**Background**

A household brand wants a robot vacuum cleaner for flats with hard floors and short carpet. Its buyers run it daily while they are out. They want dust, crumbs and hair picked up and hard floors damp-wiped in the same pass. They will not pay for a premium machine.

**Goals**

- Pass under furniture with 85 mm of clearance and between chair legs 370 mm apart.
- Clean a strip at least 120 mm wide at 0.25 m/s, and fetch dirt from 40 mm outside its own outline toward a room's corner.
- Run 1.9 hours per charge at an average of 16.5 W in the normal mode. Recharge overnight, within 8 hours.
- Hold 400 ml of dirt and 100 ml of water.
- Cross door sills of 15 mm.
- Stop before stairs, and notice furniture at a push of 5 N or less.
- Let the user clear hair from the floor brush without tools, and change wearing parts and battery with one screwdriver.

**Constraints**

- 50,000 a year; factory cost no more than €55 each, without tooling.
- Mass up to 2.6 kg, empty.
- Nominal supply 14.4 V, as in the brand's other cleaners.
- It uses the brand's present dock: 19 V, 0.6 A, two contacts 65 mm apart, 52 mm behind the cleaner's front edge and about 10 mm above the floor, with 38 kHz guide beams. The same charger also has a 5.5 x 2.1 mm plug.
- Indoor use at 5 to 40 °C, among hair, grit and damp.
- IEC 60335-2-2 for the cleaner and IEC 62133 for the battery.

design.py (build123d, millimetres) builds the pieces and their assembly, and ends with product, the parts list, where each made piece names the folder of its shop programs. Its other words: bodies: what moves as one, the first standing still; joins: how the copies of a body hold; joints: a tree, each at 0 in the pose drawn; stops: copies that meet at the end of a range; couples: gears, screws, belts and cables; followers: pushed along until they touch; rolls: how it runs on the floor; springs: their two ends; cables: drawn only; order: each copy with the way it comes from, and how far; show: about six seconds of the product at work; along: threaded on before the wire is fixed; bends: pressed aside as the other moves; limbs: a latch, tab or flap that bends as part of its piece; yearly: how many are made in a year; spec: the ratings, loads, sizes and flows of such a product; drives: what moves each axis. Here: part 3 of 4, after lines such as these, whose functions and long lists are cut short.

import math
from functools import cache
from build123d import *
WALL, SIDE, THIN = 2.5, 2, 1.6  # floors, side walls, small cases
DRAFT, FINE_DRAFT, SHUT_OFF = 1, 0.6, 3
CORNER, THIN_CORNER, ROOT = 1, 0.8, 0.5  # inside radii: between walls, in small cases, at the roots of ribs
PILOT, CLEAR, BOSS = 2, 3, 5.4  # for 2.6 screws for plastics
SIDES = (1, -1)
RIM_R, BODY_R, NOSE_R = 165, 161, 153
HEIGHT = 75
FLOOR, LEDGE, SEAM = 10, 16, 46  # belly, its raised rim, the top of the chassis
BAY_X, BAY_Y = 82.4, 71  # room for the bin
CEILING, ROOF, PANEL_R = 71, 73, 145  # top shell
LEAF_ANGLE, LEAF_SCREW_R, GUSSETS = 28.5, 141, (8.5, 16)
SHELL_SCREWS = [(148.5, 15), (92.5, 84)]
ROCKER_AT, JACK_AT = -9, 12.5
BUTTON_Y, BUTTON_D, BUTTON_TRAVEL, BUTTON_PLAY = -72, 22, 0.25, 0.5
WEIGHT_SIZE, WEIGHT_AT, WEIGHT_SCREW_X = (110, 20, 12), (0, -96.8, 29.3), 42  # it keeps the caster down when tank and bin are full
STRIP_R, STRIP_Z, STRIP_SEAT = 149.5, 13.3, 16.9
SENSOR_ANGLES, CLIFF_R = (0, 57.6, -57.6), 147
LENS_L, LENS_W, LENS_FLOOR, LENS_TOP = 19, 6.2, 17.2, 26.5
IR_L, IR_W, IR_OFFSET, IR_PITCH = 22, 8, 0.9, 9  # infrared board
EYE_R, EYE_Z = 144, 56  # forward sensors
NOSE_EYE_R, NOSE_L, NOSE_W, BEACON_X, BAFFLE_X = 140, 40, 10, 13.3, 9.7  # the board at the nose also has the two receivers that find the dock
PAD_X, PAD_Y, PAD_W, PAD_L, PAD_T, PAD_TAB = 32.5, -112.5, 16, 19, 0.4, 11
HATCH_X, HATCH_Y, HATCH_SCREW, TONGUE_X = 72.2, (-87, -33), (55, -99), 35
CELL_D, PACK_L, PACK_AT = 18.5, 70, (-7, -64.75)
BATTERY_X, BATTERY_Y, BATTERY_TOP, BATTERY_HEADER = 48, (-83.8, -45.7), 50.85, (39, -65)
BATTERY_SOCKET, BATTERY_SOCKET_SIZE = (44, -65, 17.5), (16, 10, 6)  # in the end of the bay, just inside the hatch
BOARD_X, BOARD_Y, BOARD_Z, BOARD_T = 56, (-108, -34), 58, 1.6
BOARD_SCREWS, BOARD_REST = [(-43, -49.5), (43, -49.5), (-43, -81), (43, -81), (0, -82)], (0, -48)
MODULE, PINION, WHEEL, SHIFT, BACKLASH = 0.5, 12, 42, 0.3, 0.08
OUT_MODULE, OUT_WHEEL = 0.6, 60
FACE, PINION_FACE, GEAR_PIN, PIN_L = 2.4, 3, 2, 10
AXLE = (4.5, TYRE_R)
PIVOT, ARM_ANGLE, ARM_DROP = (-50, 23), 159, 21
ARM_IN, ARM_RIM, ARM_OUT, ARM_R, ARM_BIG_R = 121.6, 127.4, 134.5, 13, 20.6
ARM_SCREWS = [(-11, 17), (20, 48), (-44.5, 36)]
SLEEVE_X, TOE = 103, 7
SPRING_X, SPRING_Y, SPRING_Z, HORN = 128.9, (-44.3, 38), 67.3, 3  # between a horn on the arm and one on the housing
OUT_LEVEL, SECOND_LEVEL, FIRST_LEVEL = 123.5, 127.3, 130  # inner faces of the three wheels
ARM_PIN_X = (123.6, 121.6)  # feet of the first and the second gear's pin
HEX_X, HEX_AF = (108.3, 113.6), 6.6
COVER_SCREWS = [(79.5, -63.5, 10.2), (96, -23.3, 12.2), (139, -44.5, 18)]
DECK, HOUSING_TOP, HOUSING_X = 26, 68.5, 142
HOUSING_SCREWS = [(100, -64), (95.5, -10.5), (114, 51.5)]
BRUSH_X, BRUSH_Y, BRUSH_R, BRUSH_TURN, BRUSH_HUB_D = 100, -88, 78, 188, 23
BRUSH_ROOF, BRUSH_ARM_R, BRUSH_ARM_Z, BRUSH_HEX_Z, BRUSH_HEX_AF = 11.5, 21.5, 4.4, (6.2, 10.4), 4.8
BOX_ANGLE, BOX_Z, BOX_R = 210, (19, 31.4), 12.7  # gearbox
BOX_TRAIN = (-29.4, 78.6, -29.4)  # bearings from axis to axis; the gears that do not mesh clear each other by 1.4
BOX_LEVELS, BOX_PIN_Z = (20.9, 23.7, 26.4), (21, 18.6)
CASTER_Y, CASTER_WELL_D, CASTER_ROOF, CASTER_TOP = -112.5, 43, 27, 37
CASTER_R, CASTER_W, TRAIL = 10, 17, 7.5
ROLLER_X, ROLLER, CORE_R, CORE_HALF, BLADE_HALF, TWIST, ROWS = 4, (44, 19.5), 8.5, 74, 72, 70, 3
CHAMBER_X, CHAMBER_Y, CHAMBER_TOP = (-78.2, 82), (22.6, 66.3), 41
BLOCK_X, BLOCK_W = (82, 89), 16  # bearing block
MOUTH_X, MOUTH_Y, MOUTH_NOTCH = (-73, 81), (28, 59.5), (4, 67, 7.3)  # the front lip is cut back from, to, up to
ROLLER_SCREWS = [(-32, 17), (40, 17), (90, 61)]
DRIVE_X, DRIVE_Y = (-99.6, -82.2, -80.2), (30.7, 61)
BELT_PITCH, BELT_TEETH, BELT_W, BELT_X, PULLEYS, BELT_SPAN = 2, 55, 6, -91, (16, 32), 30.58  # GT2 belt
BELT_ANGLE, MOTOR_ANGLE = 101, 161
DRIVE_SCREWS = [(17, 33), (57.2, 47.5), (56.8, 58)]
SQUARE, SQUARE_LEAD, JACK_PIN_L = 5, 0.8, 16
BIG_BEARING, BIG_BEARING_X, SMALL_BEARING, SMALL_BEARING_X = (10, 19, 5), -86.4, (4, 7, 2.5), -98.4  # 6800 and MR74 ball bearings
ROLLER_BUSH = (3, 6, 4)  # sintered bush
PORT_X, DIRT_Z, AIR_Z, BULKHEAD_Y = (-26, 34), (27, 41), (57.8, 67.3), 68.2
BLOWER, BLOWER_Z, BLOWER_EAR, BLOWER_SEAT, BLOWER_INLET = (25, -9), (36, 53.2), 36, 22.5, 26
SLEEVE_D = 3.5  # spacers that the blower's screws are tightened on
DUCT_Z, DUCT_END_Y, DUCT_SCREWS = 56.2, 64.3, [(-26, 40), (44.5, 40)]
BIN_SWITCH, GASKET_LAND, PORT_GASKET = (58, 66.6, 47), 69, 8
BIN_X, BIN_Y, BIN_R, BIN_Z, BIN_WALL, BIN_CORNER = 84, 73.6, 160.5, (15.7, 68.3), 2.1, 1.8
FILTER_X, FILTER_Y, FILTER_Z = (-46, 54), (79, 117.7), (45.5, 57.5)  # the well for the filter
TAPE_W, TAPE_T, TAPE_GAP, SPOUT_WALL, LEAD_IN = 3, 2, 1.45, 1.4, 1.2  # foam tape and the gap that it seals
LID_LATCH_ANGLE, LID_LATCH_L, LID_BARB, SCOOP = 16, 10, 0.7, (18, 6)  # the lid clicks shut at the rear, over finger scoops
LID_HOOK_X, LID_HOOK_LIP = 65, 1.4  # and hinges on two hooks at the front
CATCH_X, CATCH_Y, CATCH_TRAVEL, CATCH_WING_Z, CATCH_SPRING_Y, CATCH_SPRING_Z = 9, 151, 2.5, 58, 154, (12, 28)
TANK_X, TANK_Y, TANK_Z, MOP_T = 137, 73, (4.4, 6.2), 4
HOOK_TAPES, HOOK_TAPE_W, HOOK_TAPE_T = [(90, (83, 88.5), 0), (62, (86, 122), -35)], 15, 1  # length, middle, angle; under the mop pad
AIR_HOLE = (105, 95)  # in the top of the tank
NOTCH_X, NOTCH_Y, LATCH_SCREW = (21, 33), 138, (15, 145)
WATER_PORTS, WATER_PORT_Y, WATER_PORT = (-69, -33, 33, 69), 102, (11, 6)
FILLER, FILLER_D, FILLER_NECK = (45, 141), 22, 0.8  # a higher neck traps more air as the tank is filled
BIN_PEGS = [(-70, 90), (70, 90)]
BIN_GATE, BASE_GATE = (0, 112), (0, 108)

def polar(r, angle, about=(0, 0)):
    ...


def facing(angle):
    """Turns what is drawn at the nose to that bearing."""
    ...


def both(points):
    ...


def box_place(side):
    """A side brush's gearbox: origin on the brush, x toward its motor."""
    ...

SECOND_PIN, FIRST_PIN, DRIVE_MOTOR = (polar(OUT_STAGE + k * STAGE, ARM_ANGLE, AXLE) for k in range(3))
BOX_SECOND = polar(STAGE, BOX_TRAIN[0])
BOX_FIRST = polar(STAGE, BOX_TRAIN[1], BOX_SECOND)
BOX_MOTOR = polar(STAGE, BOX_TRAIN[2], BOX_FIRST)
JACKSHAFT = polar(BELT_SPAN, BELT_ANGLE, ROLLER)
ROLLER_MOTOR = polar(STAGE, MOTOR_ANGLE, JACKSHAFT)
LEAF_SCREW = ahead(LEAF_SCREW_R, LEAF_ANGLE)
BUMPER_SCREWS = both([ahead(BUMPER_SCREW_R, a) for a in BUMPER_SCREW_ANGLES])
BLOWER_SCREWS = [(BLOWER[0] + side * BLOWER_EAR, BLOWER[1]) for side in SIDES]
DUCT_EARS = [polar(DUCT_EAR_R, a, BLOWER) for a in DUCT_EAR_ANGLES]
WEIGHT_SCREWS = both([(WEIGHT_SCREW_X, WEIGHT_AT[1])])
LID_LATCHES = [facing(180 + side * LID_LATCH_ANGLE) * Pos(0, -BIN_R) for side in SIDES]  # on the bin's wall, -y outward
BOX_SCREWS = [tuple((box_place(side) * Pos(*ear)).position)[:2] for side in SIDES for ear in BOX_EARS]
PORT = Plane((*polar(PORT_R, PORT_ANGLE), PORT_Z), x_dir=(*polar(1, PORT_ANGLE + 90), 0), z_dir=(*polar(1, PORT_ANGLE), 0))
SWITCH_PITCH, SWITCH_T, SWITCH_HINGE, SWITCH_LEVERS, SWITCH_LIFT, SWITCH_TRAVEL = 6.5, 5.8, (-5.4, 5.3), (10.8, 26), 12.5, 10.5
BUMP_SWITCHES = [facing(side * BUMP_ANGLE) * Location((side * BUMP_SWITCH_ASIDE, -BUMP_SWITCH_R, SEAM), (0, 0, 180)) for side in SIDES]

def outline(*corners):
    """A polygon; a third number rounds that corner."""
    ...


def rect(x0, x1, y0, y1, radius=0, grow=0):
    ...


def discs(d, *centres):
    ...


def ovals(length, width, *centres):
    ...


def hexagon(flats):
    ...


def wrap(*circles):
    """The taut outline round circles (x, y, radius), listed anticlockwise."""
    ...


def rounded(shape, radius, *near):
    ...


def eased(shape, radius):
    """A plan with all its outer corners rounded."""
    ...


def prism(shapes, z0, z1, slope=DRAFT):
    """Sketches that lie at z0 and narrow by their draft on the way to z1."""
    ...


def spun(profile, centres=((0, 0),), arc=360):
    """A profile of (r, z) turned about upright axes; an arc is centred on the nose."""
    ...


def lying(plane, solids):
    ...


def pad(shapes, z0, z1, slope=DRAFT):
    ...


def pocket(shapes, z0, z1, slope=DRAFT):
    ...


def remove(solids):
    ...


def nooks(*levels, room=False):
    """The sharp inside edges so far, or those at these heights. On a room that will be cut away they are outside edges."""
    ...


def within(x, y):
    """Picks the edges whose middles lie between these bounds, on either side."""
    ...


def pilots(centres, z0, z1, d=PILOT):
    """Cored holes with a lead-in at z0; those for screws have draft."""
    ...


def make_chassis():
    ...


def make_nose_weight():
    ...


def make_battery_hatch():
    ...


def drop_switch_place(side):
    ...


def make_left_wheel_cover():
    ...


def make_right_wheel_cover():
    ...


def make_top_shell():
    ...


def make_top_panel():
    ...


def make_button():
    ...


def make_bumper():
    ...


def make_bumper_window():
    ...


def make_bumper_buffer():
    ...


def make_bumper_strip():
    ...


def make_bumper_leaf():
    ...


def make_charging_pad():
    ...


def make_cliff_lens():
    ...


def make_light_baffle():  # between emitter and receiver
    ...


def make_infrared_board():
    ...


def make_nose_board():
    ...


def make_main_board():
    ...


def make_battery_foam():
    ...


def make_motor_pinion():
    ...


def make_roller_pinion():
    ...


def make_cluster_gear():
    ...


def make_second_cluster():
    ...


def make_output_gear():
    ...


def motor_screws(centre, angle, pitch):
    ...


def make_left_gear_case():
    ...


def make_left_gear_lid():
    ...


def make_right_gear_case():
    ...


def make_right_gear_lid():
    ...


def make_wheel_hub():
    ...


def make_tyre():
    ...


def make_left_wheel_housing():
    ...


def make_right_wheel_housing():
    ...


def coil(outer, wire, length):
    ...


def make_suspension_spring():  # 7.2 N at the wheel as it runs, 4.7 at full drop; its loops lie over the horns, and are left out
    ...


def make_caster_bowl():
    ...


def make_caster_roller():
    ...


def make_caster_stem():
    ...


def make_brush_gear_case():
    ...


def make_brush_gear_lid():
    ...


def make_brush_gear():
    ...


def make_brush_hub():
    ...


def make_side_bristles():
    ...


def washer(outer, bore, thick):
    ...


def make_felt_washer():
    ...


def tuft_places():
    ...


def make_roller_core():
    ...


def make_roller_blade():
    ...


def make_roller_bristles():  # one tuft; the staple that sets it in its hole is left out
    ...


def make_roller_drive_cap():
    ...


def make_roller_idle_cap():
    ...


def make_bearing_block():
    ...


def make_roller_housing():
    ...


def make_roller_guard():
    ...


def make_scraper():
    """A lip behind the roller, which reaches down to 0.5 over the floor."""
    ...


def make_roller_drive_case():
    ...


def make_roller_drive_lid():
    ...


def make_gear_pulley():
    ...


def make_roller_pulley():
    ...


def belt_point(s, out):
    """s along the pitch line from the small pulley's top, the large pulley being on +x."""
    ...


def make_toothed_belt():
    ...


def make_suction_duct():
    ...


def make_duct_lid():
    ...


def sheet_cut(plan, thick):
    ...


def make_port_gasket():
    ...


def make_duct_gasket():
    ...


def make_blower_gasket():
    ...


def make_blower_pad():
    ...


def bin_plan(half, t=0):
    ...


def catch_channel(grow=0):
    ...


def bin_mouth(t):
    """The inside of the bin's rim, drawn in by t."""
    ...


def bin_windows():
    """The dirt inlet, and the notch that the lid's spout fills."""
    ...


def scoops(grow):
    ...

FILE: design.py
def make_dust_bin():
    bottom, rim = BIN_Z
    lower, step = BAY_X - 0.15, SEAM + 0.05
    with BuildPart() as tub:
        pad(bin_plan(BIN_X), rim, bottom, FINE_DRAFT)
        pocket([rect(s * lower, s * 99, 0, 200) for s in SIDES], step, bottom - 1, -FINE_DRAFT)  # the steps ride on the chassis
        with BuildPart(mode=Mode.SUBTRACT):  # the room narrows at the scoops' roofs, and again at the steps
            pad(bin_mouth(0), rim, rim - LID_LATCH_L + BIN_WALL, FINE_DRAFT)
            pad(eased(bin_mouth(0) - scoops(BIN_WALL), BIN_CORNER - 0.2), rim, step + BIN_WALL, FINE_DRAFT)
            pad(eased((bin_mouth(0) - scoops(BIN_WALL)) & rect(BIN_WALL - lower - 0.2, lower - BIN_WALL + 0.2, 0, 200), BIN_CORNER - 0.2), rim, bottom + BIN_WALL, FINE_DRAFT)
            fillet(nooks(bottom + BIN_WALL, room=True), CORNER)
        pad(discs(BOSS, *both([LATCH_SCREW])), bottom + 9, bottom, -DRAFT)
        pad(discs(6.4, *BIN_PEGS), bottom + 3.6, bottom, -DRAFT)
        pocket(scoops(0), rim - LID_LATCH_L, bottom, -FINE_DRAFT)  # the lid's barbs catch under their roofs
        pocket(bin_mouth(-0.7), rim, rim - LEAD_IN, 32)  # lead-in for the seal
        pocket(rounded(catch_channel(), ROOT, *both([(CATCH_X, CATCH_Y)])), rim, bottom, -FINE_DRAFT)
        pocket(rect(-CATCH_X - 2.6, CATCH_X + 2.6, CATCH_Y - 0.2, CATCH_Y + 3), bottom, CATCH_WING_Z, FINE_DRAFT)
        pad([rect(s * (LID_HOOK_X - 6), s * (LID_HOOK_X + 6), BIN_Y - LID_HOOK_LIP, BIN_Y + 1) for s in SIDES], rim, rim - 1.5, 0)  # lips for the lid's hooks
        remove(bin_windows())
        pilots(both([LATCH_SCREW]), bottom, bottom + 7.5)
        pilots(BIN_PEGS, bottom, bottom + 2.2, 3.1)
    return tub.part


def filter_well(grow=0):
    return rect(*FILTER_X, *FILTER_Y, 2 if grow > -1.5 else 0, grow)


def spout_plan(end):
    return rect(PORT_X[0] - SPOUT_WALL, PORT_X[1] + SPOUT_WALL, BIN_Y, end)


def lid_notch():
    return prism(rect(*PORT_X, BIN_Y - 40, FILTER_Y[0] + 1), HEIGHT, AIR_Z[0], 3)


def barb_windows():
    """Through the lid, down to the barbs of its latches and hooks."""
    rim, lip = BIN_Z[1], BIN_Y - LID_HOOK_LIP
    low, high = rim - LID_LATCH_L - 0.2, rim + SIDE
    window = prism(rect(-4.2, 4.2, -0.1, LID_BARB + 0.2), low, high, -SHUT_OFF)[0] & prism(rect(-9, 9, -0.1, 9), low, high, -FINE_DRAFT / 2)[0]
    return [place * window for place in LID_LATCHES] + prism([rect(s * (LID_HOOK_X - 4.2), s * (LID_HOOK_X + 4.2), lip - 0.35, lip + 1.1) for s in SIDES], rim - 1.8, rim + SIDE, 0)


def cover_scoop(grow=0):
    middle = sum(FILTER_X) / 2
    return rect(middle - 11, middle + 11, FILTER_Y[1] + 1.8, FILTER_Y[1] + 22, 3, grow)

def make_bin_lid():
    rim, lip = BIN_Z[1], BIN_Y - LID_HOOK_LIP
    with BuildPart() as lid:
        pad(bin_plan(BIN_X) - catch_channel(), rim, rim + SIDE, 0)
        pad(bin_mouth(TAPE_GAP) - bin_mouth(TAPE_GAP + 1.4), rim, rim - TAPE_W - LEAD_IN - 0.8, FINE_DRAFT)  # lip for the seal
        fillet(nooks(rim), ROOT)
        catch, tip = rim - LID_LATCH_L - 0.2, rim - LID_LATCH_L - 5
        for place in LID_LATCHES:  # a finger behind the tip frees the barb and lifts the lid
            pad(place * rect(-7, 7, -1.5, 2), rim, rim + SIDE, 0)
            pad(place * rect(-7, 7, -1.5, -0.05), rim, tip, FINE_DRAFT)
            add(lying(place * Plane.YZ.location, prism(outline((-0.5, catch), (LID_BARB + 0.1, catch), (LID_BARB + 0.1, catch - 0.5), (-0.5, catch - 3.2)), -4, 4, 0)))
        for x in (-LID_HOOK_X, LID_HOOK_X):
            pad(rect(x - 7, x + 7, lip - 1.6, BIN_Y + 1), rim, rim + SIDE, 0)
            pad(rect(x - 7, x + 7, lip - 1.6, lip - 0.35), rim, rim - 3.2, 0)
            add(lying(Plane.YZ, prism(outline((lip - 0.5, rim - 1.8), (lip + 0.8, rim - 1.8), (lip + 0.8, rim - 2.4), (lip - 0.5, rim - 3.2)), x - 4, x + 4, 0)))
        remove(barb_windows())
        pad(cover_scoop(THIN), rim, rim - 7 - THIN)
        pad(spout_plan(FILTER_Y[0] - 0.5), rim, AIR_Z[0] - THIN, FINE_DRAFT)  # it takes the clean air through the bin's wall
        pad(filter_well(1.75), rim, FILTER_Z[0] - THIN, FINE_DRAFT)
        pad(filter_well(3.4) & rect(-99, 99, FILTER_Y[0] - 1, 200), rim, rim - THIN, 0)  # ledge for the cover
        pocket(rect(FILTER_X[0] - 1.8, FILTER_X[1] + 1.8, 0, FILTER_Y[1] + 1.8, 2) + (cover_scoop() + Pos(0, -4) * cover_scoop()), rim, HEIGHT, 0)
        pocket(filter_well(0.2), rim, FILTER_Z[0], FINE_DRAFT)
        pocket(filter_well(0.9), rim, rim - LEAD_IN, 32)  # lead-in for the seals
        pocket(cover_scoop(), rim, rim - 7)  # for a finger under the cover's tab
        fillet(nooks(FILTER_Z[0], rim - 7), THIN_CORNER)
        fillet(nooks(AIR_Z[0] - THIN, rim - 7 - THIN), ROOT)  # under the spout and the scoop
        fillet(nooks(rim).filter_by(within((0, 20), (FILTER_Y[1] + 4, FILTER_Y[1] + 26))), ROOT)
        remove(lid_notch())
        with Locations((sum(FILTER_X) / 2, sum(FILTER_Y) / 2)):
            with GridLocations(8, 11.5, 12, 3):
                pocket(rect(-3, 3, -4.8, 4.8, 1), FILTER_Z[0], FILTER_Z[0] - THIN, 0)  # coarse grid
    return lid.part


def make_filter_cover():
    rim = BIN_Z[1]
    with BuildPart() as cover:
        pad(rect(FILTER_X[0] - 1.6, FILTER_X[1] + 1.6, BIN_Y, FILTER_Y[1] + 1.6, 2), rim, rim + SIDE, 0)
        pad(filter_well(0.2 - TAPE_GAP) - filter_well(-2.7) - spout_plan(FILTER_Y[0] + 5), rim, FILTER_Z[1] + 0.5, FINE_DRAFT)  # holds the filter down
        pad(rect(sum(FILTER_X) / 2 - 9, sum(FILTER_X) / 2 + 9, FILTER_Y[1] - 2, FILTER_Y[1] + 9, 2), rim, rim + SIDE, 0)  # lift tab
    return cover.part


def make_inlet_flap():
    return sheet_cut(rect(PORT_X[0] - 2, PORT_X[1] + 2, DIRT_Z[0] - 2, DIRT_Z[1] + 2.6, 2), 0.5)


def make_bin_catch():  # sketched in (x, z), its thickness runs to the rear
    half, foot_z, depth = CATCH_X - 0.3, BIN_Z[0] + CATCH_TRAVEL, 6.7
    with BuildPart() as catch:
        pad(rect(-half, half, foot_z, ROOF - 0.6, 1), 0, -depth)
        add(lying(Plane.YZ, prism(outline((foot_z + 1.5, 0), (CATCH_WING_Z - 0.05, 0), (CATCH_WING_Z - 0.05, -2), (foot_z + 1.5, -2.4)), -half - 2.3, half + 2.3, 0)))  # wings, tapered like their slots
        pocket(rect(-20, 20, CEILING - 0.8, HEIGHT), -depth, 0.3 - depth, 0)  # the hook clears the shell's lip by 0.5
        pad(rect(-half + 1.5, half - 1.5, 52, 55, 1), -depth, -depth - 3, 3)  # thumb rib
        pocket([rect(-half + 1.6, half - 1.6, CATCH_SPRING_Z[1] + 1.6, CEILING - 4, 1), rect(-2.6, 2.6, foot_z - 1, CATCH_SPRING_Z[1]), *[rect(s * 4.2, s * (half - 1.6), foot_z + 1.6, CATCH_SPRING_Z[1]) for s in SIDES]], 0, 1.5 - depth)
        remove(lying(Plane.YZ, prism(outline((CEILING - 1.2, 0.2), (ROOF + 0.5, -5.6), (ROOF + 0.5, 0.2)), -20, 20, 0)))  # lead-in of about 30 degrees
    return catch.part


def make_catch_spring():
    return coil(4.5, 0.45, CATCH_SPRING_Z[1] - CATCH_SPRING_Z[0])


def tank_plan(t=0):
    return rounded(rect(-TANK_X + t, TANK_X - t, TANK_Y + t, 200) & discs(2 * (RIM_R - t)), 8 - t, *both([(TANK_X, TANK_Y)]))


def latch_notch(grow=0, reach=RIM_R + 30):
    lean = (NOTCH_X[1] - NOTCH_X[0]) / (BODY_R - NOTCH_Y)
    return outline(*[(s * (NOTCH_X[0] + 1.1 * grow + lean * (y - NOTCH_Y)), y, *r) for s, y, r in ((-1, NOTCH_Y - grow, [4 + grow]), (1, NOTCH_Y - grow, [4 + grow]), (1, reach, []), (-1, reach, []))])


def make_water_tank():  # it has no pump: four wicks draw its water into the mop pad
    top, rim = BIN_Z[0], TANK_Z[1]
    with BuildPart() as tank:
        pad(tank_plan() - (latch_notch(-0.5) - discs(2 * (RIM_R - 1.8))), rim, top)
        with BuildPart(mode=Mode.SUBTRACT):
            pad(rounded(tank_plan(BIN_WALL) - latch_notch(BIN_WALL), 1.3, *both([(NOTCH_X[1], BODY_R)])), rim, top - BIN_WALL)
            fillet(nooks(top - BIN_WALL, room=True), CORNER)
            pocket([rect(x - 0.7, x + 0.7, 84, 128) for x in (-50, 0, 50)], rim, top - BIN_WALL, -DRAFT)  # baffles
            fillet(nooks(top - BIN_WALL, room=True), ROOT)
        with BuildPart(mode=Mode.SUBTRACT):
            pad(latch_notch(), rim, top - BIN_WALL)
            fillet(nooks(top - BIN_WALL, room=True), ROOT)
        pocket([discs(CLEAR, *both([LATCH_SCREW])), discs(5.2, (0, CATCH_SPRING_Y))], rim, top, 0)
        pad(discs(3, *BIN_PEGS), top, top + 2, 2)
        pocket(discs(8, BIN_GATE), top, top - 0.6, 45)  # clears the bin's gate
        pocket(discs(1.5, AIR_HOLE), top - BIN_WALL, top, 0)
        pocket(discs(9, AIR_HOLE), top, top - 0.5, 0)  # seat of the vent's membrane
    return tank.part


def hook_tape_places():
    return [(length, [Location((s * x, y, 0), (0, 0, s * angle)) for s in SIDES]) for length, (x, y), angle in HOOK_TAPES]


def make_tank_base():
    low, rim = TANK_Z
    with BuildPart() as base:
        pad(tank_plan() - latch_notch(), rim, low, 8)
        remove(lying(Plane.YZ, prism(outline((TANK_Y - 1, rim - 0.1), (TANK_Y + 4, low - 0.9), (TANK_Y - 1, low - 0.9)), -RIM_R, RIM_R, 0)))  # ramp for sills
        pocket([place * rect(-length / 2, length / 2, -HOOK_TAPE_W / 2, HOOK_TAPE_W / 2, grow=0.3) for length, places in hook_tape_places() for place in places], low, MOP_T + HOOK_TAPE_T, 0)
        pad(rounded(tank_plan(BIN_WALL + 0.15) - latch_notch(BIN_WALL + 0.15), 1.15, *both([(NOTCH_X[1], BODY_R)])) - (tank_plan(BIN_WALL + 1.3) - latch_notch(BIN_WALL + 1.3)), rim, rim + 1.2, 0)  # locates it for welding
        pad(discs(FILLER_D + 3, FILLER), rim, rim + FILLER_NECK, 0)
        pad(ovals(WATER_PORT[0] + 3, WATER_PORT[1] + 3, *[(x, WATER_PORT_Y) for x in WATER_PORTS]), rim, rim + THIN, 0)
        pocket(discs(FILLER_D, FILLER), low, low + 1.4, 0)
        pocket(ovals(WATER_PORT[0] + 1.4, WATER_PORT[1] + 1.4, *[(x, WATER_PORT_Y) for x in WATER_PORTS]), low, low + 0.8, 0)
        pocket([discs(FILLER_D - 6, FILLER), ovals(*WATER_PORT, *[(x, WATER_PORT_Y) for x in WATER_PORTS])], rim + THIN, low, -FINE_DRAFT)
        pocket(discs(3, (-FILLER[0], FILLER[1] + 6)), low, low + 0.6, 0)
    return base.part


def make_filler_plug():
    r, low = FILLER_D / 2, TANK_Z[0] + 0.1
    with BuildPart() as plug:
        add(spun([(0, low + 0.2), (1.5, low + 0.2), (1.8, low + 2.6), (5.5, low + 2.6), (6.2, low), (r - 0.3, low), (r - 0.3, low + 1.3), (r - 2.65, low + 1.3), (r - 2.75, low + 4, 0.8), (0, low + 4)]))
    return plug.part


def make_port_grommet():  # a bead at each end holds it in the tank's base
    low, top = TANK_Z[0], TANK_Z[1] + THIN
    oval = lambda grow: ovals(WATER_PORT[0] + 2 * grow, WATER_PORT[1] + 2 * grow)
    with BuildPart() as grommet:
        pad(oval(0.15), low, top, 0)
        pad(oval(0.55), low, low + 0.8, 0)
        pad(oval(1), top, top + 1, 0)
        pocket(oval(-1.5), low, top + 1, 0)
    return grommet.part


def make_wick():
    return sheet_cut(rect(-WATER_PORT[0] / 2, WATER_PORT[0] / 2, -WATER_PORT[1] / 2, WATER_PORT[1] / 2, 2.9, -1.35), 5)


def make_latch_block():
    low, top = TANK_Z[0] + 0.2, BIN_Z[0] - BIN_WALL
    plan = lambda t: rounded(rect(t - NOTCH_X[0] + 0.6, NOTCH_X[0] - 0.6 - t, NOTCH_Y + 1.6 + t, 200) & discs(2 * (RIM_R - 1.8 - t)), 3 - t, *both([(NOTCH_X[0], NOTCH_Y), (NOTCH_X[0], RIM_R)]))
    with BuildPart() as block:
        pad(plan(0), top, low, 2)
        hollow = (plan(THIN) - discs(9, *both([LATCH_SCREW]))).faces().sort_by(SortBy.AREA)[-1]
        pocket(eased(hollow, 1.2) - discs(7.6, (0, CATCH_SPRING_Y)), top, low + THIN)
        fillet(nooks(low + THIN), ROOT)
        remove(spun([(0, low), (2.9, low), (2.7, top - THIN), (CLEAR / 2, top - THIN), (CLEAR / 2, top), (0, top)], both([LATCH_SCREW])))
        pocket(discs(5, (0, CATCH_SPRING_Y)), CATCH_SPRING_Z[0], top, 0)  # seat of the catch's spring
        pocket(discs(4, (0, CATCH_SPRING_Y)), low, CATCH_SPRING_Z[0] - THIN)
    return block.part


# ---------------------------------------------------------------- bought parts
def can_motor(d, length, boss, pitch, thread, shaft, encoder=False):
    """Its face lies on z = 0, and its shaft points to +z."""
    with BuildPart() as motor:
        add(spun([(0, 1.5), (boss / 2, 1.5), (boss / 2, 0), (d / 2, 0, 0.9), (d / 2, 3 - length), (d / 2 - 0.4, 3 - length), (d / 2 - 0.4, -length), (boss / 2, -length), (boss / 2, -length - 1), (0, -length - 1)]))
        pad([rect(-1.2, 1.2, s * d / 3 - 0.2, s * d / 3 + 0.2) for s in SIDES], -length, -length - 3, 0)  # terminals
        if encoder:
            pad(discs(d - 2), -length - 1, -length - 2.2, 0)
            pad([Rot(0, 0, a) * rect(7, 8.6, -2, 2) for a in (135, 225)] + [rect(7, 10, -4, 4)], -length - 2.2, -length - 5.5, 0)  # Hall sensors and socket
        pocket(discs(shaft + 0.06), 1.5, -length - 3 if encoder else 2 - length, 0)
        pocket(discs(thread, *both([(pitch / 2, 0)])), 0, -4, 0)
    return motor.part


def motor_shaft(d, out, inside, magnet=False):
    with BuildPart() as shaft:
        add(spun([(0, -inside), (d / 2, -inside), (d / 2, out - 0.2), (d / 2 - 0.2, out), (0, out)]))
        if magnet:
            pad(discs(12), -inside, 2 - inside, 0)
    return shaft.part


def blower_case():
    low, top = BLOWER_Z
    volute = lambda t: wrap((0, 0, 27.5 - t), (2, -1.5, 29 - t)) + rect(15 + t, 31 - t, -1.5, 23 + t)
    with BuildPart() as case:
        pad(volute(0), low, top, 0)
        pad(discs(30), low, low - 13, 0)  # motor and its driver
        for side in SIDES:
            pad(rect(side * 14, side * (BLOWER_EAR + 4.5), -4.5, 4.5, 2), BLOWER_SEAT + 1.5, BLOWER_SEAT + 3.5, 0)
            pad(rect(side * 14, side * 26, -1, 1), BLOWER_SEAT + 3, low, 0)
        pocket(volute(1.4), low + 1.4, top - 1.4, 0)
        pocket(discs(BLOWER_INLET - 1), top - 2, top, 0)
        pocket([discs(3.1), discs(SLEEVE_D + 0.3, *both([(BLOWER_EAR, 0)]))], low - 12, low + 2, 0)
    return case.part


def blower_impeller():
    low, top = BLOWER_Z[0] + 2.2, BLOWER_Z[1] - 2.2
    with BuildPart() as impeller:
        add(spun([(0, low - 12), (1.5, low - 12), (1.5, low), (24.5, low), (24.5, low + 1), (6, low + 1), (2, low + 6), (0, low + 6)]))
        with PolarLocations(0, 9):
            pad(outline((10, 0), (10.6, 0.6), (18.5, -5.5), (20, -13.5), (19.1, -13.6), (17.7, -6)), low + 0.5, top - 0.5, 0)
        pad(discs(49) - discs(BLOWER_INLET - 1), top - 1, top, 0)
    return impeller.part


def foam_tape(outside, inside, top):
    """A strip of tape laid round a piece, between these two outlines."""
    with BuildPart() as tape:
        pad(outside - inside, top, top - TAPE_W, 0)
    return tape.part


def mop_pad():
    """It lies on the floor, and peels off its hook tapes for washing and to reach the filler."""
    plan = lambda t: rounded(rect(t + 3 - TANK_X, TANK_X - 3 - t, TANK_Y + 2.5 + t, 200) & discs(2 * (RIM_R - 2.5 - t)), 8 - t, *both([(TANK_X, TANK_Y)]))
    with BuildPart() as cloth:
        pad(plan(0), MOP_T, 1.6, 50)  # bound edge
        pad(plan(3.9), 1.6, 0, 60)  # pile
    return cloth.part


def hook_tape(length):
    return sheet_cut(rect(-length / 2, length / 2, -HOOK_TAPE_W / 2, HOOK_TAPE_W / 2), HOOK_TAPE_T)


def bearing_rings(bore, outside, width):
    """Inner and outer ring of a ball bearing."""
    return washer(bore + 0.32 * (outside - bore), bore, width), washer(outside, bore + 0.38 * (outside - bore), width)


def battery_socket():
    """Its mouth is at x = 0; two flanges straddle the bay's wall."""
    (length, width, height), wall = BATTERY_SOCKET_SIZE, BATTERY_X - BATTERY_SOCKET[0]
    with BuildPart() as socket:
        pad(rect(0, length, -width / 2, width / 2), 0, height, 0)
        pad([rect(x, x + 1, -width / 2 - 1.8, width / 2 + 1.8) for x in (wall - 1.3, wall + SIDE + 0.1)], 0, height, 0)
        pocket(rect(0, 7, 0.8 - width / 2, width / 2 - 0.8), 0.8, height - 0.8, 0)
    return socket.part


def battery_pack():
    with BuildPart() as pack:
        with BuildSketch(Plane.YZ):
            RectangleRounded(2 * CELL_D, 2 * CELL_D, CELL_D / 2 - 0.1)
            with PolarLocations(CELL_D + 4, 4):
                Circle(5, mode=Mode.SUBTRACT)  # the sleeve sinks in between the cells
        extrude(amount=PACK_L / 2, both=True)
    return pack.part


def pleated_filter():
    with BuildPart() as cassette:
        pad(filter_well(-TAPE_GAP) - filter_well(-2.8), *FILTER_Z, 0)
        folds = [(FILTER_X[0] + 2 + k * 2.4, FILTER_Z[k % 2] + (1 if k % 2 == 0 else -1.6)) for k in range(41)]
        add(lying(Plane.XZ, prism(outline(*folds, *[(x, z + 1.2) for x, z in folds[::-1]]), -FILTER_Y[0] - 2.4, 2.4 - FILTER_Y[1], 0)))
        top = BIN_Z[1] - 1
        grip = outline((-0.7, FILTER_Z[1] - 1.5), (0.7, FILTER_Z[1] - 1.5), (0.7, top - 2.5), (1.6, top - 1.5), (1.6, top), (-1.6, top), (-1.6, top - 1.5), (-0.7, top - 2.5))
        add(lying(Plane.XZ, prism(Pos(sum(FILTER_X) / 2, 0) * grip, -FILTER_Y[0] - 4, 4 - FILTER_Y[1], 0)))  # pull tab, on a bar of the frame
        pad(rect(sum(FILTER_X) / 2 - 0.7, sum(FILTER_X) / 2 + 0.7, FILTER_Y[0] + 2, FILTER_Y[1] - 2), FILTER_Z[1] - 3, FILTER_Z[1], 0)
    return cassette.part


def switch_case():
    """A lever microswitch of 12.8 x 6.5 x 5.8, lying on its side."""
    with BuildPart() as case:
        pad(rect(-6.4, 6.4, -1.5, 5) - discs(2, *both([(SWITCH_PITCH / 2, 0)])), 0, SWITCH_T, 0)
        pad([rect(x - 0.25, x + 0.25, -5, -1.5) for x in (-5.08, 0, 5.08)], SWITCH_T / 2 - 0.6, SWITCH_T / 2 + 0.6, 0)
        pocket(discs(1.3, SWITCH_HINGE), SWITCH_T / 2 - 1.7, SWITCH_T / 2 + 1.7, 0)
    return case.part


def switch_lever(length):
    with BuildPart() as lever:
        pad(discs(1.2) + rect(0, length, -0.15, 0.15), SWITCH_T / 2 - 1.6, SWITCH_T / 2 + 1.6, 0)
    return lever.part


def tact_switch():
    with BuildPart() as case:
        pad(rect(-3, 3, -3, 3), 0, 3.5, 0)
        pocket(discs(3.6), 1.5, 3.5, 0)
    return case.part


def tact_plunger():
    with BuildPart() as plunger:
        pad(discs(3.5), 1.5 + BUTTON_TRAVEL, 7, 0)
    return plunger.part


def rocker_switch():
    with BuildPart() as switch:
        pad(rect(-9.5, 9.5, -6.35, 6.35), 0, -11, 0)
        pad(rect(-10.5, 10.5, -7.5, 7.5), 0, 2, 0)
        pad([rect(x - 0.4, x + 0.4, -2.4, 2.4) for x in (-3.5, 3.5)], -11, -17, 0)
        add(lying(Plane.XZ, prism(outline((-8.3, 2), (8.3, 2), (7.8, 5), (0, 3), (-8.3, 2.4)), -5, 5, 0)))
    return switch.part


def charging_socket():  # takes a 5.5 x 2.1 barrel plug
    with BuildPart() as socket:
        add(spun([(0, -13), (3.25, -13), (3.25, -8), (4, -8), (4, 0), (5, 0), (5, 2), (2.85, 2), (2.85, -7.5), (1, -7.5), (1, 0), (0, 0)]))
    return socket.part


def socket_nut():
    return sheet_cut(hexagon(10) - discs(8), 2)


def screw(d, length, head, high, pointed=True):
    """A pan head with a cross recess; its seat is z = 0."""
    tip = [(0.1 * d, -length), (d / 2, 0.8 * d - length)] if pointed else [(d / 2 - 0.25, -length), (d / 2, 0.25 - length)]
    with BuildPart() as piece:
        add(spun([(0, -length), *tip, (d / 2, 0), (head / 2, 0), (head / 2, high, 0.5 * high), (0, high)]))
        pocket(rect(-0.27 * head, 0.27 * head, -0.3, 0.3) + rect(-0.3, 0.3, -0.27 * head, 0.27 * head), high, 0.4 * high, 0)
    return piece.part


def dowel(d, length):  # knurls are left out
    with BuildPart() as pin:
        Cylinder(d / 2, length, align=(Align.CENTER, Align.CENTER, Align.MIN))
        chamfer(pin.edges().filter_by(GeomType.CIRCLE), d / 10)
    return pin.part


def e_clip():
    return sheet_cut(discs(7) - discs(3.2) - rect(0, 4, -1.35, 1.35), 0.6)


# ---------------------------------------------------------------- placing
def across(side, centre, x=0, turn=0):
    """A piece whose axis points outward along x, at (y, z), turned from +y toward +z."""
    return Plane((side * x, *centre), x_dir=(0, *polar(1, turn)), z_dir=(side, 0, 0)).location


def from_above(x, y, z):
    return Location((x, y, z))


def from_below(x, y, z):
    return Location((x, y, z), (180, 0, 0))


def meshing(direction, turn, count, other):
    """How the next gear stands, which lies in that direction."""
    return direction + 180 - 180 / other + (direction - turn) * count / other


def switch_place(seat, side):
    return seat if side > 0 else seat * Location((0, 0, SWITCH_T), (0, 180, 0))


def belt_turn(tooth, centre):
    x, y = belt_point((tooth + 0.5) * BELT_PITCH, 0)
    return BELT_ANGLE + 180 + math.degrees(math.atan2(y, x - centre))


SIDE_VIEW, REAR_VIEW = Plane.YZ.location, lambda y: Plane.XZ.offset(-y).location
SECOND_TURN = meshing(ARM_ANGLE, 0, OUT_WHEEL, PINION)
FIRST_TURN = meshing(ARM_ANGLE, SECOND_TURN, WHEEL, PINION)
ROTOR_TURN = meshing(ARM_ANGLE, FIRST_TURN, WHEEL, PINION)
BOX_TURNS = {side: [side * (BRUSH_TURN - BOX_ANGLE)] for side in SIDES}
for turns in BOX_TURNS.values():
    for direction in BOX_TRAIN:
        turns.append(meshing(direction, turns[-1], WHEEL, PINION))
JACK_TURN, ROLLER_TURN = belt_turn(BELT_TEETH - 1, 0), belt_turn(BELT_TEETH // 2 - 3, BELT_SPAN)
ROLLER_PLACE = Location((ROLLER_X, *ROLLER), (ROLLER_TURN, 0, 0))
SWITCHES = {"left drop": (switch_place(drop_switch_place(1), 1), SWITCH_LIFT), "right drop": (switch_place(drop_switch_place(-1), -1), SWITCH_LIFT)}  # place, slope of the lever
LONG_SWITCHES = {"left bump": (switch_place(BUMP_SWITCHES[0], 1), SWITCH_LIFT), "right bump": (switch_place(BUMP_SWITCHES[1], -1), SWITCH_LIFT)}
BIN_SWITCHES = {"bin": (Pos(*BIN_SWITCH), 3.8)}
BOARD_TOP = BOARD_Z + BOARD_T

if __name__ == "__main__":
    plastic_screw, long_screw, small_screw, hub_screw = screw(2.6, 8, 4.9, 2.1), screw(2.6, 9.5, 4.9, 2.1), screw(2.2, 9.5, 4.2, 1.8), screw(2.2, 6.5, 4.2, 1.8)
    motor_screw, small_motor_screw = screw(2.5, 5, 5, 2.1, False), screw(2, 4, 4, 1.6, False)
    leaf, contact, lens, baffle, infrared = make_bumper_leaf(), make_charging_pad(), make_cliff_lens(), make_light_baffle(), make_infrared_board()
    case, long_case, (lever, long_lever) = switch_case(), switch_case(), map(switch_lever, SWITCH_LEVERS)
    drive_motor, drive_shaft = can_motor(24.4, 30.8, 6.3, 17, 2.5, 2, encoder=True), motor_shaft(2, 11, 36, magnet=True)
    brush_motor, brush_shaft = can_motor(24.4, 18.5, 6, 17, 2, 2), motor_shaft(2, 6.5, 16)
    motor_pinion, cluster_gear, second_cluster, output_gear = make_motor_pinion(), make_cluster_gear(), make_second_cluster(), make_output_gear()
    hub, tyre, spring, bush = make_wheel_hub(), make_tyre(), make_suspension_spring(), washer(12, 8, 8)
    gear_pin, pivot_pin = dowel(GEAR_PIN, PIN_L), dowel(3, 32)
    brush_case, brush_lid, brush_gear, brush_hub, bundle, felt = make_brush_gear_case(), make_brush_gear_lid(), make_brush_gear(), make_brush_hub(), make_side_bristles(), make_felt_washer()
    blade, tuft, blower_pad, sleeve, grommet, wick = make_roller_blade(), make_roller_bristles(), make_blower_pad(), washer(SLEEVE_D, 2.7, 3.5), make_port_grommet(), make_wick()
    big_rings, small_rings, weight_screw = bearing_rings(*BIG_BEARING), bearing_rings(*SMALL_BEARING), screw(2.9, 19, 5.5, 2.4)
    (front_tape, front_places), (rear_tape, rear_places) = ((hook_tape(length), places) for length, places in hook_tape_places())
    brush = {side: box_place(side) * Rot(0, 0, BOX_TURNS[side][0]) for side in SIDES}
    flange = lambda z: DRIVE_X[2] + 2.6 - (z - ROLLER[1] - 2.4) * math.tan(math.radians(FINE_DRAFT))
    assembly = Compound(children=[
        Location() * make_chassis(),  # Chassis-1
        Location() * make_top_shell(),  # Top shell-1
        Location() * make_top_panel(),  # Top panel-1
        Pos(0, BUTTON_Y) * make_button(),  # Button-1
        *[from_below(x, y, SEAM - WALL) * long_screw for x, y in both([LEAF_SCREW, *SHELL_SCREWS])],  # Shell screw
        Location() * make_bumper(),  # Bumper-1
        Location() * make_bumper_strip(),  # Bumper strip-1
        Location() * make_bumper_window(),  # Bumper window-1
        Location() * make_bumper_buffer(),  # Bumper buffer-1
        *[from_below(x, y, STRIP_SEAT) * small_screw for x, y in BUMPER_SCREWS],  # Strip screw
        *[facing(side * LEAF_ANGLE) * leaf for side in SIDES],  # Bumper leaf
        Location() * make_battery_hatch(),  # Battery hatch-1
        *[from_below(x, y, FLOOR + 1) * plastic_screw for x, y in both([HATCH_SCREW])],  # Hatch screw
        Pos(*PACK_AT, FLOOR + WALL) * make_battery_foam(),  # Battery foam-1
        Pos(*PACK_AT, BATTERY_TOP - CELL_D) * battery_pack(),  # Battery-1
        Pos(*BATTERY_SOCKET) * battery_socket(),  # Battery socket-1
        Pos(*WEIGHT_AT) * make_nose_weight(),  # Nose weight-1
        *[from_above(x, y, WEIGHT_AT[2] + WEIGHT_SIZE[2]) * weight_screw for x, y in WEIGHT_SCREWS],  # Weight screw
        *[Pos(side * PAD_X, PAD_Y, FLOOR - PAD_T) * contact for side in SIDES],  # Charging pad
        *[facing(a) * Pos(0, -CLIFF_R) * lens for a in SENSOR_ANGLES],  # Cliff lens
        *[facing(a) * Pos(-0.75, -CLIFF_R) * SIDE_VIEW * baffle for a in SENSOR_ANGLES],  # Light baffle
        *[facing(a) * from_below(0, IR_OFFSET - CLIFF_R, LENS_TOP + BOARD_T) * infrared for a in SENSOR_ANGLES],  # Cliff sensor board
        *[facing(a) * Location((0, -EYE_R - 0.1, EYE_Z), (90, 0, 0)) * infrared for a in SENSOR_ANGLES[1:]],  # Obstacle sensor board
        Location((0, -NOSE_EYE_R - 0.1, EYE_Z), (90, 0, 0)) * make_nose_board(),  # Nose sensor board-1
        Pos(0, 0, BOARD_Z) * make_main_board(),  # Main board-1
        *[from_above(x, y, BOARD_TOP) * plastic_screw for x, y in BOARD_SCREWS],  # Board screw
        Pos(0, BUTTON_Y, BOARD_TOP) * tact_switch(),  # Start switch-1
        Pos(0, BUTTON_Y, BOARD_TOP) * tact_plunger(),  # Start switch plunger-1
        PORT.location * Pos(ROCKER_AT, 0) * rocker_switch(),  # Power switch-1
        PORT.location * Pos(JACK_AT, 0) * charging_socket(),  # Charging socket-1
        PORT.location * Pos(JACK_AT, 0, -3.62) * socket_nut(),  # Socket nut-1
        *[place * case for place, _ in SWITCHES.values()],  # Microswitch
        *[place * Location((*SWITCH_HINGE, 0), (0, 0, slope)) * lever for place, slope in SWITCHES.values()],  # Microswitch lever
        *[place * long_case for place, _ in LONG_SWITCHES.values()],  # Bump switch
        *[place * Location((*SWITCH_HINGE, 0), (0, 0, slope)) * long_lever for place, slope in LONG_SWITCHES.values()],  # Bump switch lever
        *[place * switch_case() for place, _ in BIN_SWITCHES.values()],  # Bin switch
        *[place * Location((*SWITCH_HINGE, 0), (0, 0, slope)) * switch_lever(SWITCH_LEVERS[1]) for place, slope in BIN_SWITCHES.values()],  # Bin switch lever
        # wheel modules
        Location() * make_left_wheel_cover(),  # Left wheel cover-1
        Location() * make_right_wheel_cover(),  # Right wheel cover-1
        *[from_below(*at) * plastic_screw for at in both(COVER_SCREWS)],  # Cover screw
        Location() * make_left_wheel_housing(),  # Left wheel housing-1
        Location() * make_right_wheel_housing(),  # Right wheel housing-1
        *[from_above(x, y, DECK + SIDE) * plastic_screw for x, y in both(HOUSING_SCREWS)],  # Housing screw
        SIDE_VIEW * make_left_gear_case(),  # Left gear case-1
        SIDE_VIEW * make_right_gear_case(),  # Right gear case-1
        SIDE_VIEW * make_left_gear_lid(),  # Left gear lid-1
        SIDE_VIEW * make_right_gear_lid(),  # Right gear lid-1
        *[across(side, at, ARM_RIM + 4) * small_screw for side in SIDES for at in ARM_SCREWS],  # Gear lid screw
        *[across(side, PIVOT, SLEEVE_X - 3.8) * pivot_pin for side in SIDES],  # Pivot pin
        *[across(side, DRIVE_MOTOR, ARM_IN, ARM_ANGLE + 90) * drive_motor for side in SIDES],  # Drive motor
        *[across(side, DRIVE_MOTOR, ARM_IN) * drive_shaft for side in SIDES],  # Drive motor shaft
        *[across(side, at, ARM_IN + THIN) * motor_screw for side in SIDES for at in motor_screws(DRIVE_MOTOR, ARM_ANGLE, 17)],  # Drive motor screw, thread lock
        *[across(side, DRIVE_MOTOR, FIRST_LEVEL - 0.1, ROTOR_TURN) * motor_pinion for side in SIDES],  # Drive pinion
        *[across(side, FIRST_PIN, FIRST_LEVEL, FIRST_TURN) * cluster_gear for side in SIDES],  # First cluster
        *[across(side, SECOND_PIN, SECOND_LEVEL, SECOND_TURN) * second_cluster for side in SIDES],  # Second cluster
        *[across(side, at, x) * gear_pin for side in SIDES for at, x in zip((FIRST_PIN, SECOND_PIN), ARM_PIN_X)],  # Gear pin
        *[across(side, AXLE) * output_gear for side in SIDES],  # Output gear
        *[across(side, AXLE, OUT_LEVEL - 8.15) * bush for side in SIDES],  # Wheel bush
        *[across(side, AXLE) * hub for side in SIDES],  # Wheel hub
        *[across(side, AXLE) * tyre for side in SIDES],  # Tyre
        *[across(-side, AXLE, 1.8 - HEX_X[0]) * plastic_screw for side in SIDES],  # Wheel screw
        *[Location((side * SPRING_X, SPRING_Y[0] + 0.1, SPRING_Z), (-90, 0, 0)) * spring for side in SIDES],  # Suspension spring
        # caster
        Pos(0, CASTER_Y) * make_caster_bowl(),  # Caster bowl-1
        Pos(0, CASTER_Y) * make_caster_stem(),  # Caster stem-1
        Pos(0, CASTER_Y, CASTER_TOP + 0.15) * e_clip(),  # Caster clip-1
        across(1, (CASTER_Y + TRAIL, CASTER_R)) * make_caster_roller(),  # Caster roller-1
        across(1, (CASTER_Y + TRAIL, CASTER_R), -13) * dowel(2, 26),  # Caster axle-1
        # side brushes
        *[box_place(side) * brush_case for side in SIDES],  # Brush gear case
        *[box_place(side) * brush_lid for side in SIDES],  # Brush gear lid
        *[from_above(x, y, BOX_Z[1] + THIN) * long_screw for x, y in BOX_SCREWS],  # Brush gearbox screw
        *[box_place(side) * Location((*BOX_MOTOR, BOX_Z[1] + THIN), (180, 0, 90)) * brush_motor for side in SIDES],  # Brush motor
        *[box_place(side) * from_below(*BOX_MOTOR, BOX_Z[1] + THIN) * brush_shaft for side in SIDES],  # Brush motor shaft
        *[box_place(side) * from_below(*at, BOX_Z[1]) * small_motor_screw for side in SIDES for at in motor_screws(BOX_MOTOR, 0, 17)],  # Brush motor screw, thread lock

        *[box_place(side) * Location((*BOX_MOTOR, BOX_LEVELS[2]), (0, 0, BOX_TURNS[side][3])) * motor_pinion for side in SIDES],  # Brush pinion
        *[box_place(side) * Location((*at, BOX_LEVELS[k]), (0, 0, BOX_TURNS[side][k])) * cluster_gear for side in SIDES for k, at in ((2, BOX_FIRST), (1, BOX_SECOND))],  # Brush cluster
        *[box_place(side) * Pos(*at, z) * gear_pin for side in SIDES for at, z in zip((BOX_FIRST, BOX_SECOND), BOX_PIN_Z)],  # Brush gear pin
        *[brush[side] * brush_gear for side in SIDES],  # Brush gear
        *[brush[side] * Pos(0, 0, BRUSH_HEX_Z[1] + 0.05) * felt for side in SIDES],  # Felt washer
        *[brush[side] * brush_hub for side in SIDES],  # Brush hub
        *[brush[side] * Rot(0, 0, 120 * k) * bundle for side in SIDES for k in range(3)],  # Side bristles
        *[brush[side] * from_below(0, 0, BRUSH_HEX_Z[0] - THIN) * hub_screw for side in SIDES],  # Brush screw
        # main roller
        Location() * make_roller_housing(),  # Roller housing-1
        *[from_above(x, y, ROLLER[1] + WALL) * plastic_screw for x, y in ROLLER_SCREWS],  # Roller housing screw
        Location() * make_roller_guard(),  # Roller guard-1
        Pos(ROLLER_X, MOUTH_Y[1] + 2.2) * make_scraper(),  # Scraper-1
        ROLLER_PLACE * make_roller_core(),  # Roller core-1
        *[ROLLER_PLACE * Rot(k * 360 / ROWS, 0, 0) * blade for k in range(ROWS)],  # Roller blade
        *[ROLLER_PLACE * place.location * tuft for place in tuft_places()],  # Roller bristles
        across(-1, ROLLER, CORE_HALF - ROLLER_X, ROLLER_TURN) * make_roller_drive_cap(),  # Roller drive cap-1
        across(1, ROLLER, CORE_HALF + ROLLER_X, ROLLER_TURN) * make_roller_idle_cap(),  # Roller idle cap-1
        across(1, ROLLER, BLOCK_X[1] - 16.5) * dowel(3, 16),  # Roller pin-1
        across(1, ROLLER, BLOCK_X[0]) * make_bearing_block(),  # Roller bearing block-1
        across(1, ROLLER, BLOCK_X[0]) * washer(ROLLER_BUSH[1], ROLLER_BUSH[0] + 0.03, ROLLER_BUSH[2]),  # Roller bush-1
        across(1, ROLLER, BLOCK_X[0] - 1.05) * make_felt_washer(),  # Hair guard-1
        across(1, ROLLER, BIG_BEARING_X) * big_rings[0],  # Pulley bearing inner ring-1
        across(1, ROLLER, BIG_BEARING_X) * big_rings[1],  # Pulley bearing outer ring-1
        across(1, ROLLER, SMALL_BEARING_X) * small_rings[0],  # Tail bearing inner ring-1
        across(1, ROLLER, SMALL_BEARING_X) * small_rings[1],  # Tail bearing outer ring-1
        SIDE_VIEW * make_roller_drive_case(),  # Roller drive case-1
        SIDE_VIEW * make_roller_drive_lid(),  # Roller drive lid-1
        *[across(1, at, flange(at[1])) * long_screw for at in DRIVE_SCREWS],  # Roller drive screw
        across(-1, ROLLER_MOTOR, -DRIVE_X[2], MOTOR_ANGLE + 90) * can_motor(27.7, 37.8, 10, 16, 2.5, 2.3),  # Roller motor-1
        across(-1, ROLLER_MOTOR, -DRIVE_X[2]) * motor_shaft(2.3, 9, 35),  # Roller motor shaft-1
        *[across(-1, at, -DRIVE_X[1]) * motor_screw for at in motor_screws(ROLLER_MOTOR, MOTOR_ANGLE, 16)],  # Roller motor screw, thread lock
        across(-1, ROLLER_MOTOR, 0.9 - DRIVE_X[1], meshing(MOTOR_ANGLE, JACK_TURN, WHEEL, PINION)) * make_roller_pinion(),  # Roller pinion-1
        across(1, JACKSHAFT, 0, JACK_TURN) * make_gear_pulley(),  # Gear pulley-1
        across(1, JACKSHAFT, DRIVE_X[0] + 2) * dowel(GEAR_PIN, JACK_PIN_L),  # Pulley pin-1
        across(1, ROLLER, 0, ROLLER_TURN) * make_roller_pulley(),  # Roller pulley-1
        across(1, JACKSHAFT, BELT_X, BELT_ANGLE + 180) * make_toothed_belt(),  # Toothed belt-1
        # air path
        Pos(*BLOWER) * blower_case(),  # Blower-1
        Pos(*BLOWER) * blower_impeller(),  # Blower impeller-1
        *[Pos(x, y, BLOWER_SEAT) * blower_pad for x, y in BLOWER_SCREWS],  # Blower pad
        *[Pos(x, y, BLOWER_SEAT) * sleeve for x, y in BLOWER_SCREWS],  # Blower spacer
        *[from_above(x, y, BLOWER_SEAT + 3.5) * long_screw for x, y in BLOWER_SCREWS],  # Blower screw
        Pos(*BLOWER, BLOWER_Z[1]) * make_blower_gasket(),  # Blower gasket-1
        Location() * make_suction_duct(),  # Suction duct-1
        Location() * make_duct_lid(),  # Duct lid-1
        *[from_above(x, y, AIR_Z[0]) * plastic_screw for x, y in DUCT_SCREWS + DUCT_EARS],  # Duct screw
        REAR_VIEW(CHAMBER_Y[1] + 0.05) * make_duct_gasket(),  # Duct gasket-1
        REAR_VIEW(GASKET_LAND + PORT_GASKET) * make_port_gasket(),  # Port gasket-1
        # rear module
        Location() * make_dust_bin(),  # Dust bin-1
        Location() * make_bin_lid(),  # Bin lid-1
        Location() * pleated_filter(),  # Filter-1
        Location() * make_filter_cover(),  # Filter cover-1
        Location() * foam_tape(bin_mouth(TAPE_GAP - TAPE_T), bin_mouth(TAPE_GAP) + spout_plan(FILTER_Y[0]), BIN_Z[1] - LEAD_IN),  # Lid seal-1
        Location() * foam_tape(filter_well(TAPE_T - TAPE_GAP), filter_well(-TAPE_GAP), FILTER_Z[0] + 6),  # Filter seal-1
        Location() * foam_tape(filter_well(0.2 + TAPE_T - TAPE_GAP), filter_well(0.2 - TAPE_GAP) + spout_plan(FILTER_Y[0] + 5), BIN_Z[1] - LEAD_IN),  # Cover seal-1
        Location((0, BIN_Y + BIN_WALL + 0.5 + BIN_Z[1] * math.tan(math.radians(FINE_DRAFT)), 0), (90 + FINE_DRAFT, 0, 0)) * make_inlet_flap(),  # Inlet flap-1
        REAR_VIEW(CATCH_Y + 0.4) * make_bin_catch(),  # Bin catch-1
        Pos(0, CATCH_SPRING_Y, CATCH_SPRING_Z[0]) * make_catch_spring(),  # Catch spring-1
        Location() * make_water_tank(),  # Water tank-1
        Location() * make_tank_base(),  # Tank base-1
        Pos(*FILLER) * make_filler_plug(),  # Filler plug-1
        *[Pos(x, WATER_PORT_Y) * grommet for x in WATER_PORTS],  # Port grommet
        Location() * make_latch_block(),  # Latch block-1
        *[from_below(x, y, BIN_Z[0] - BIN_WALL - THIN) * long_screw for x, y in both([LATCH_SCREW])],  # Latch block screw
        *[Pos(x, WATER_PORT_Y, MOP_T) * wick for x in WATER_PORTS],  # Wick
        Pos(*AIR_HOLE, BIN_Z[0] - 0.5) * sheet_cut(discs(8), 0.3),  # Tank vent-1
        *[place * Pos(0, 0, MOP_T) * front_tape for place in front_places],  # Front hook tape
        *[place * Pos(0, 0, MOP_T) * rear_tape for place in rear_places],  # Rear hook tape
        Location() * mop_pad(),  # Mop pad-1
    ])


# ---------------------------------------------------------------- the product
BLACK, GREY, WHITE = "#2a2a2a plastic", "#8a8a8a plastic", "white plastic"
UP, DOWN, BACK, FRONT = [0, 0, 1], [0, 0, -1], [0, 1, 0], [0, -1, 0]
HANDS = (("left", 1, 1), ("right", -1, 2))  # name, side, number of the copy


def made(material, finish, *names, **more):
    return {name: {"folder": name.lower().replace(" ", "_"), "material": material, "finish": finish, **more} for name in names}


def standard(size, *names, finish="zinc steel"):
    return {name: {"bought": size, "finish": finish} for name in names}


def unit(name, material, finish, grams, **more):
    return {"bought": name, "material": material, "finish": finish, "grams": grams, **more}


def tapped(d, pitch, apart):
    return [{"male": False, "d": d, "pitch": pitch, "from": [s * apart / 2, 0, 0], "to": [s * apart / 2, 0, -4]} for s in SIDES]


def copies(name, count, group=1):
    return [f"{name}-{(group - 1) * count + k + 1}" for k in range(count)]


def hinge(name, on, at, axis, **more):
    return {"name": name, "type": "hinge", "on": on, "moves": name, "at": list(at), "axis": list(axis), **more}


def slide(name, on, at, axis, travel, **more):
    return {"name": name, "type": "slide", "on": on, "moves": name, "at": list(at), "axis": axis, "range": [0, travel], **more}


def put(names, way=None, travel=60, **more):
    return {"put": [names] if isinstance(names, str) else names, **({"from": list(way), "travel": travel} if way else {}), **more}


def group(name, *steps):
    return {"group": name, "steps": list(steps)}


def spot(place, *point):
    return list((place * Pos(*point)).position)


def way_of(place, *direction):
    return list((place * Pos(*direction)).position - place.position)


DRIVE_UNIT = "brushed DC motor 370 with knurled shaft, Hall encoder and suppression capacitors, 12 V, 6500 rpm, 3.5 mN m, stall 18 mN m at 1.2 A"
BRUSH_UNIT = "brushed DC motor 310 with knurled shaft and suppression capacitors, 12 V, 8000 rpm, 0.9 mN m, stall 4.5 mN m at 0.4 A"
ROLLER_UNIT = "brushed DC motor 385 with knurled shaft and suppression capacitors, 12 V, 9500 rpm, 8 mN m, stall 50 mN m at 4.3 A"
BLOWER_UNIT = "brushless DC motor with centrifugal blower fan 62 mm, driver, PWM input and speed signal, 14.4 V 18 W, 15000 rpm, 1500 Pa"
LONG_SWITCH_UNIT = "long lever microswitch 12.8 x 6.5 x 5.8 with solder tags, lever 26, 30 V 1 A, 0.3 N"
MOP_UNIT = "microfibre mop cloth 268 x 87 x 4 with a loop back, and its self-adhesive hook tapes 15 wide"
SWITCH_UNIT, TACT_UNIT = "lever microswitch 12.8 x 6.5 x 5.8 with solder tags, 30 V 1 A, 0.8 N", "tactile switch 6 x 6 x 7, 1.6 N"

pieces = {
    **made("ABS", BLACK, "Chassis", "Top shell", "Bumper", "Bumper strip", "Battery hatch", "Left wheel cover", "Right wheel cover", "Left wheel housing", "Right wheel housing", "Wheel hub",
           "Roller housing", "Roller guard", "Water tank", "Tank base", "Latch block", "Filter cover"),
    **made("ABS", "#161616 plastic", "Top panel", "Brush hub"),
    **made("ABS", GREY, "Suction duct", "Duct lid", "Bin lid"),
    **made("ABS", WHITE, "Button"),  # unpigmented, so that the lamp under it shines through
    **made("ABS", "#b4b4b4 plastic", "Roller core"),
    **made("ABS", "#3c3c40 plastic", "Dust bin"),
    **made("PC", "#2c2038 plastic", "Bumper window", "Cliff lens"),  # dark, clear to infrared
    **made("PA6-GF30", "#202020 plastic", "Left gear case", "Right gear case", "Left gear lid", "Right gear lid"),
    **made("acetal (POM)", WHITE, "Output gear", "Gear pulley", "Roller pulley"),
    **made("acetal (POM)", GREY, "Roller drive cap", "Roller idle cap", "Bin catch"),
    **made("PA6-GF30", BLACK, "Roller drive case", "Roller drive lid"),
    **made("acetal (POM)", "#202020 plastic", "Caster bowl", "Brush gear case", "Brush gear lid"),
    **made("acetal (POM)", WHITE, "First cluster", "Brush cluster", folder="cluster_gear"),
    **made("PA6", WHITE, "Drive pinion", "Brush pinion", folder="motor_pinion"),
    **made("PA6", WHITE, "Second cluster", "Roller pinion", "Brush gear"),
    **made("PA6", "#303030 plastic", "Caster roller", "Roller bearing block"),
    **made("TPE", "#686868 rubber", "Tyre"),
    **made("rubber NBR", "#666666 rubber", "Roller blade", "Scraper"),
    **made("rubber EPDM", "black rubber", "Bumper buffer", "Blower pad", "Light baffle"),
    **made("rubber EPDM", "black rubber", "Inlet flap", flexible=True),
    **made("silicone", "black rubber", "Filler plug", "Port grommet"),
    **made("foam", "black foam", "Battery foam", "Blower gasket", "Duct gasket", "Port gasket"),
    **made("felt", "black felt", "Felt washer", "Hair guard", folder="felt_washer"),
    **made("felt", "black felt", "Wick"),
    **made("mild steel S235", "zinc steel", "Nose weight"),
    **made("stainless spring steel 301", "stainless steel", "Bumper leaf", flexible=True),
    **made("brass C260", "nickel", "Charging pad", set=True),
    **made("spring steel", "steel", "Suspension spring"),
    **made("stainless steel 304", "stainless steel", "Catch spring"),
    **made("cold-heading steel C10C", "zinc steel", "Caster stem"),
    **made("FR4", "green", "Main board"),
    **made("FR4", "green", "Cliff sensor board", "Obstacle sensor board", folder="infrared_board"),
    **made("FR4", "green", "Nose sensor board", folder="nose_board"),
    **standard("TAPPING 2.6x8", "Hatch screw", "Board screw", "Cover screw", "Housing screw", "Wheel screw", "Roller housing screw", "Duct screw"),
    **standard("TAPPING 2.6x9.5", "Shell screw", "Brush gearbox screw", "Roller drive screw", "Blower screw", "Latch block screw"),
    **standard("TAPPING 2.9x19", "Weight screw"),
    **standard("BEARING 6800", "Pulley bearing inner ring", "Pulley bearing outer ring", finish="steel"),
    **{name: unit("ball bearing MR74-2RS, 4 x 7 x 2.5", "bearing steel 100Cr6", "steel", grams) for name, grams in (("Tail bearing inner ring", 0.1), ("Tail bearing outer ring", 0.25))},
    "Roller bush": unit("sintered bronze bush 3 x 6 x 4", "sintered bronze", "bronze", 0.6),
    "Battery socket": unit("JST SM 3-way panel socket, 3 A, on a lead with an XH plug", "PA6", "black plastic", 1),
    "Tank vent": unit("self-adhesive vent membrane 8 x 0.3, lets air through and holds water", "fabric", WHITE, 0.02),
    **{name: unit(MOP_UNIT, "fabric", "#2e2e2e fabric", grams) for name, grams in (("Mop pad", 17), ("Front hook tape", 0.6), ("Rear hook tape", 0.4))},
    **standard("TAPPING 2.2x9.5", "Strip screw", "Gear lid screw"),
    **standard("TAPPING 2.2x6.5", "Brush screw", finish="blackened steel"),
    **standard("ISO7045 M2.5x5", "Drive motor screw, thread lock", "Roller motor screw, thread lock"),
    **standard("ISO7045 M2x4", "Brush motor screw, thread lock"),
    **{name: {"bought": f"ISO2338 {size}", "finish": "steel"} for name, size in (("Gear pin", "2x10"), ("Brush gear pin", "2x10"), ("Pulley pin", "2x16"), ("Roller pin", "3x16"))},
    "Pivot pin": unit("steel pin 3 x 32 with a knurled band", "steel", "steel", 1.8),
    "Caster axle": unit("steel pin 2 x 26 with a knurled end", "steel", "steel", 0.6),
    **standard("DIN6799 3.2", "Caster clip", finish="blackened steel"),
    **standard("SWITCH rocker", "Power switch", finish="black plastic"),
    **standard("JACK 5.5x2.1", "Charging socket", finish="nickel"),
    "Socket nut": unit("panel nut M8 x 1", "brass", "nickel", 0.6, threads=[{"male": False, "d": 8, "pitch": 1, "from": [0, 0, 0], "to": [0, 0, 2]}]),
    "Blower spacer": unit("steel spacer sleeve 2.7 x 3.5 x 3.5", "steel", "zinc steel", 0.1),
    "Wheel bush": unit("sintered bronze bush 8 x 12 x 8", "sintered bronze", "bronze", 3.4),
    "Drive motor": unit(DRIVE_UNIT, "steel", "zinc steel", 58, threads=tapped(2.5, 0.45, 17)),
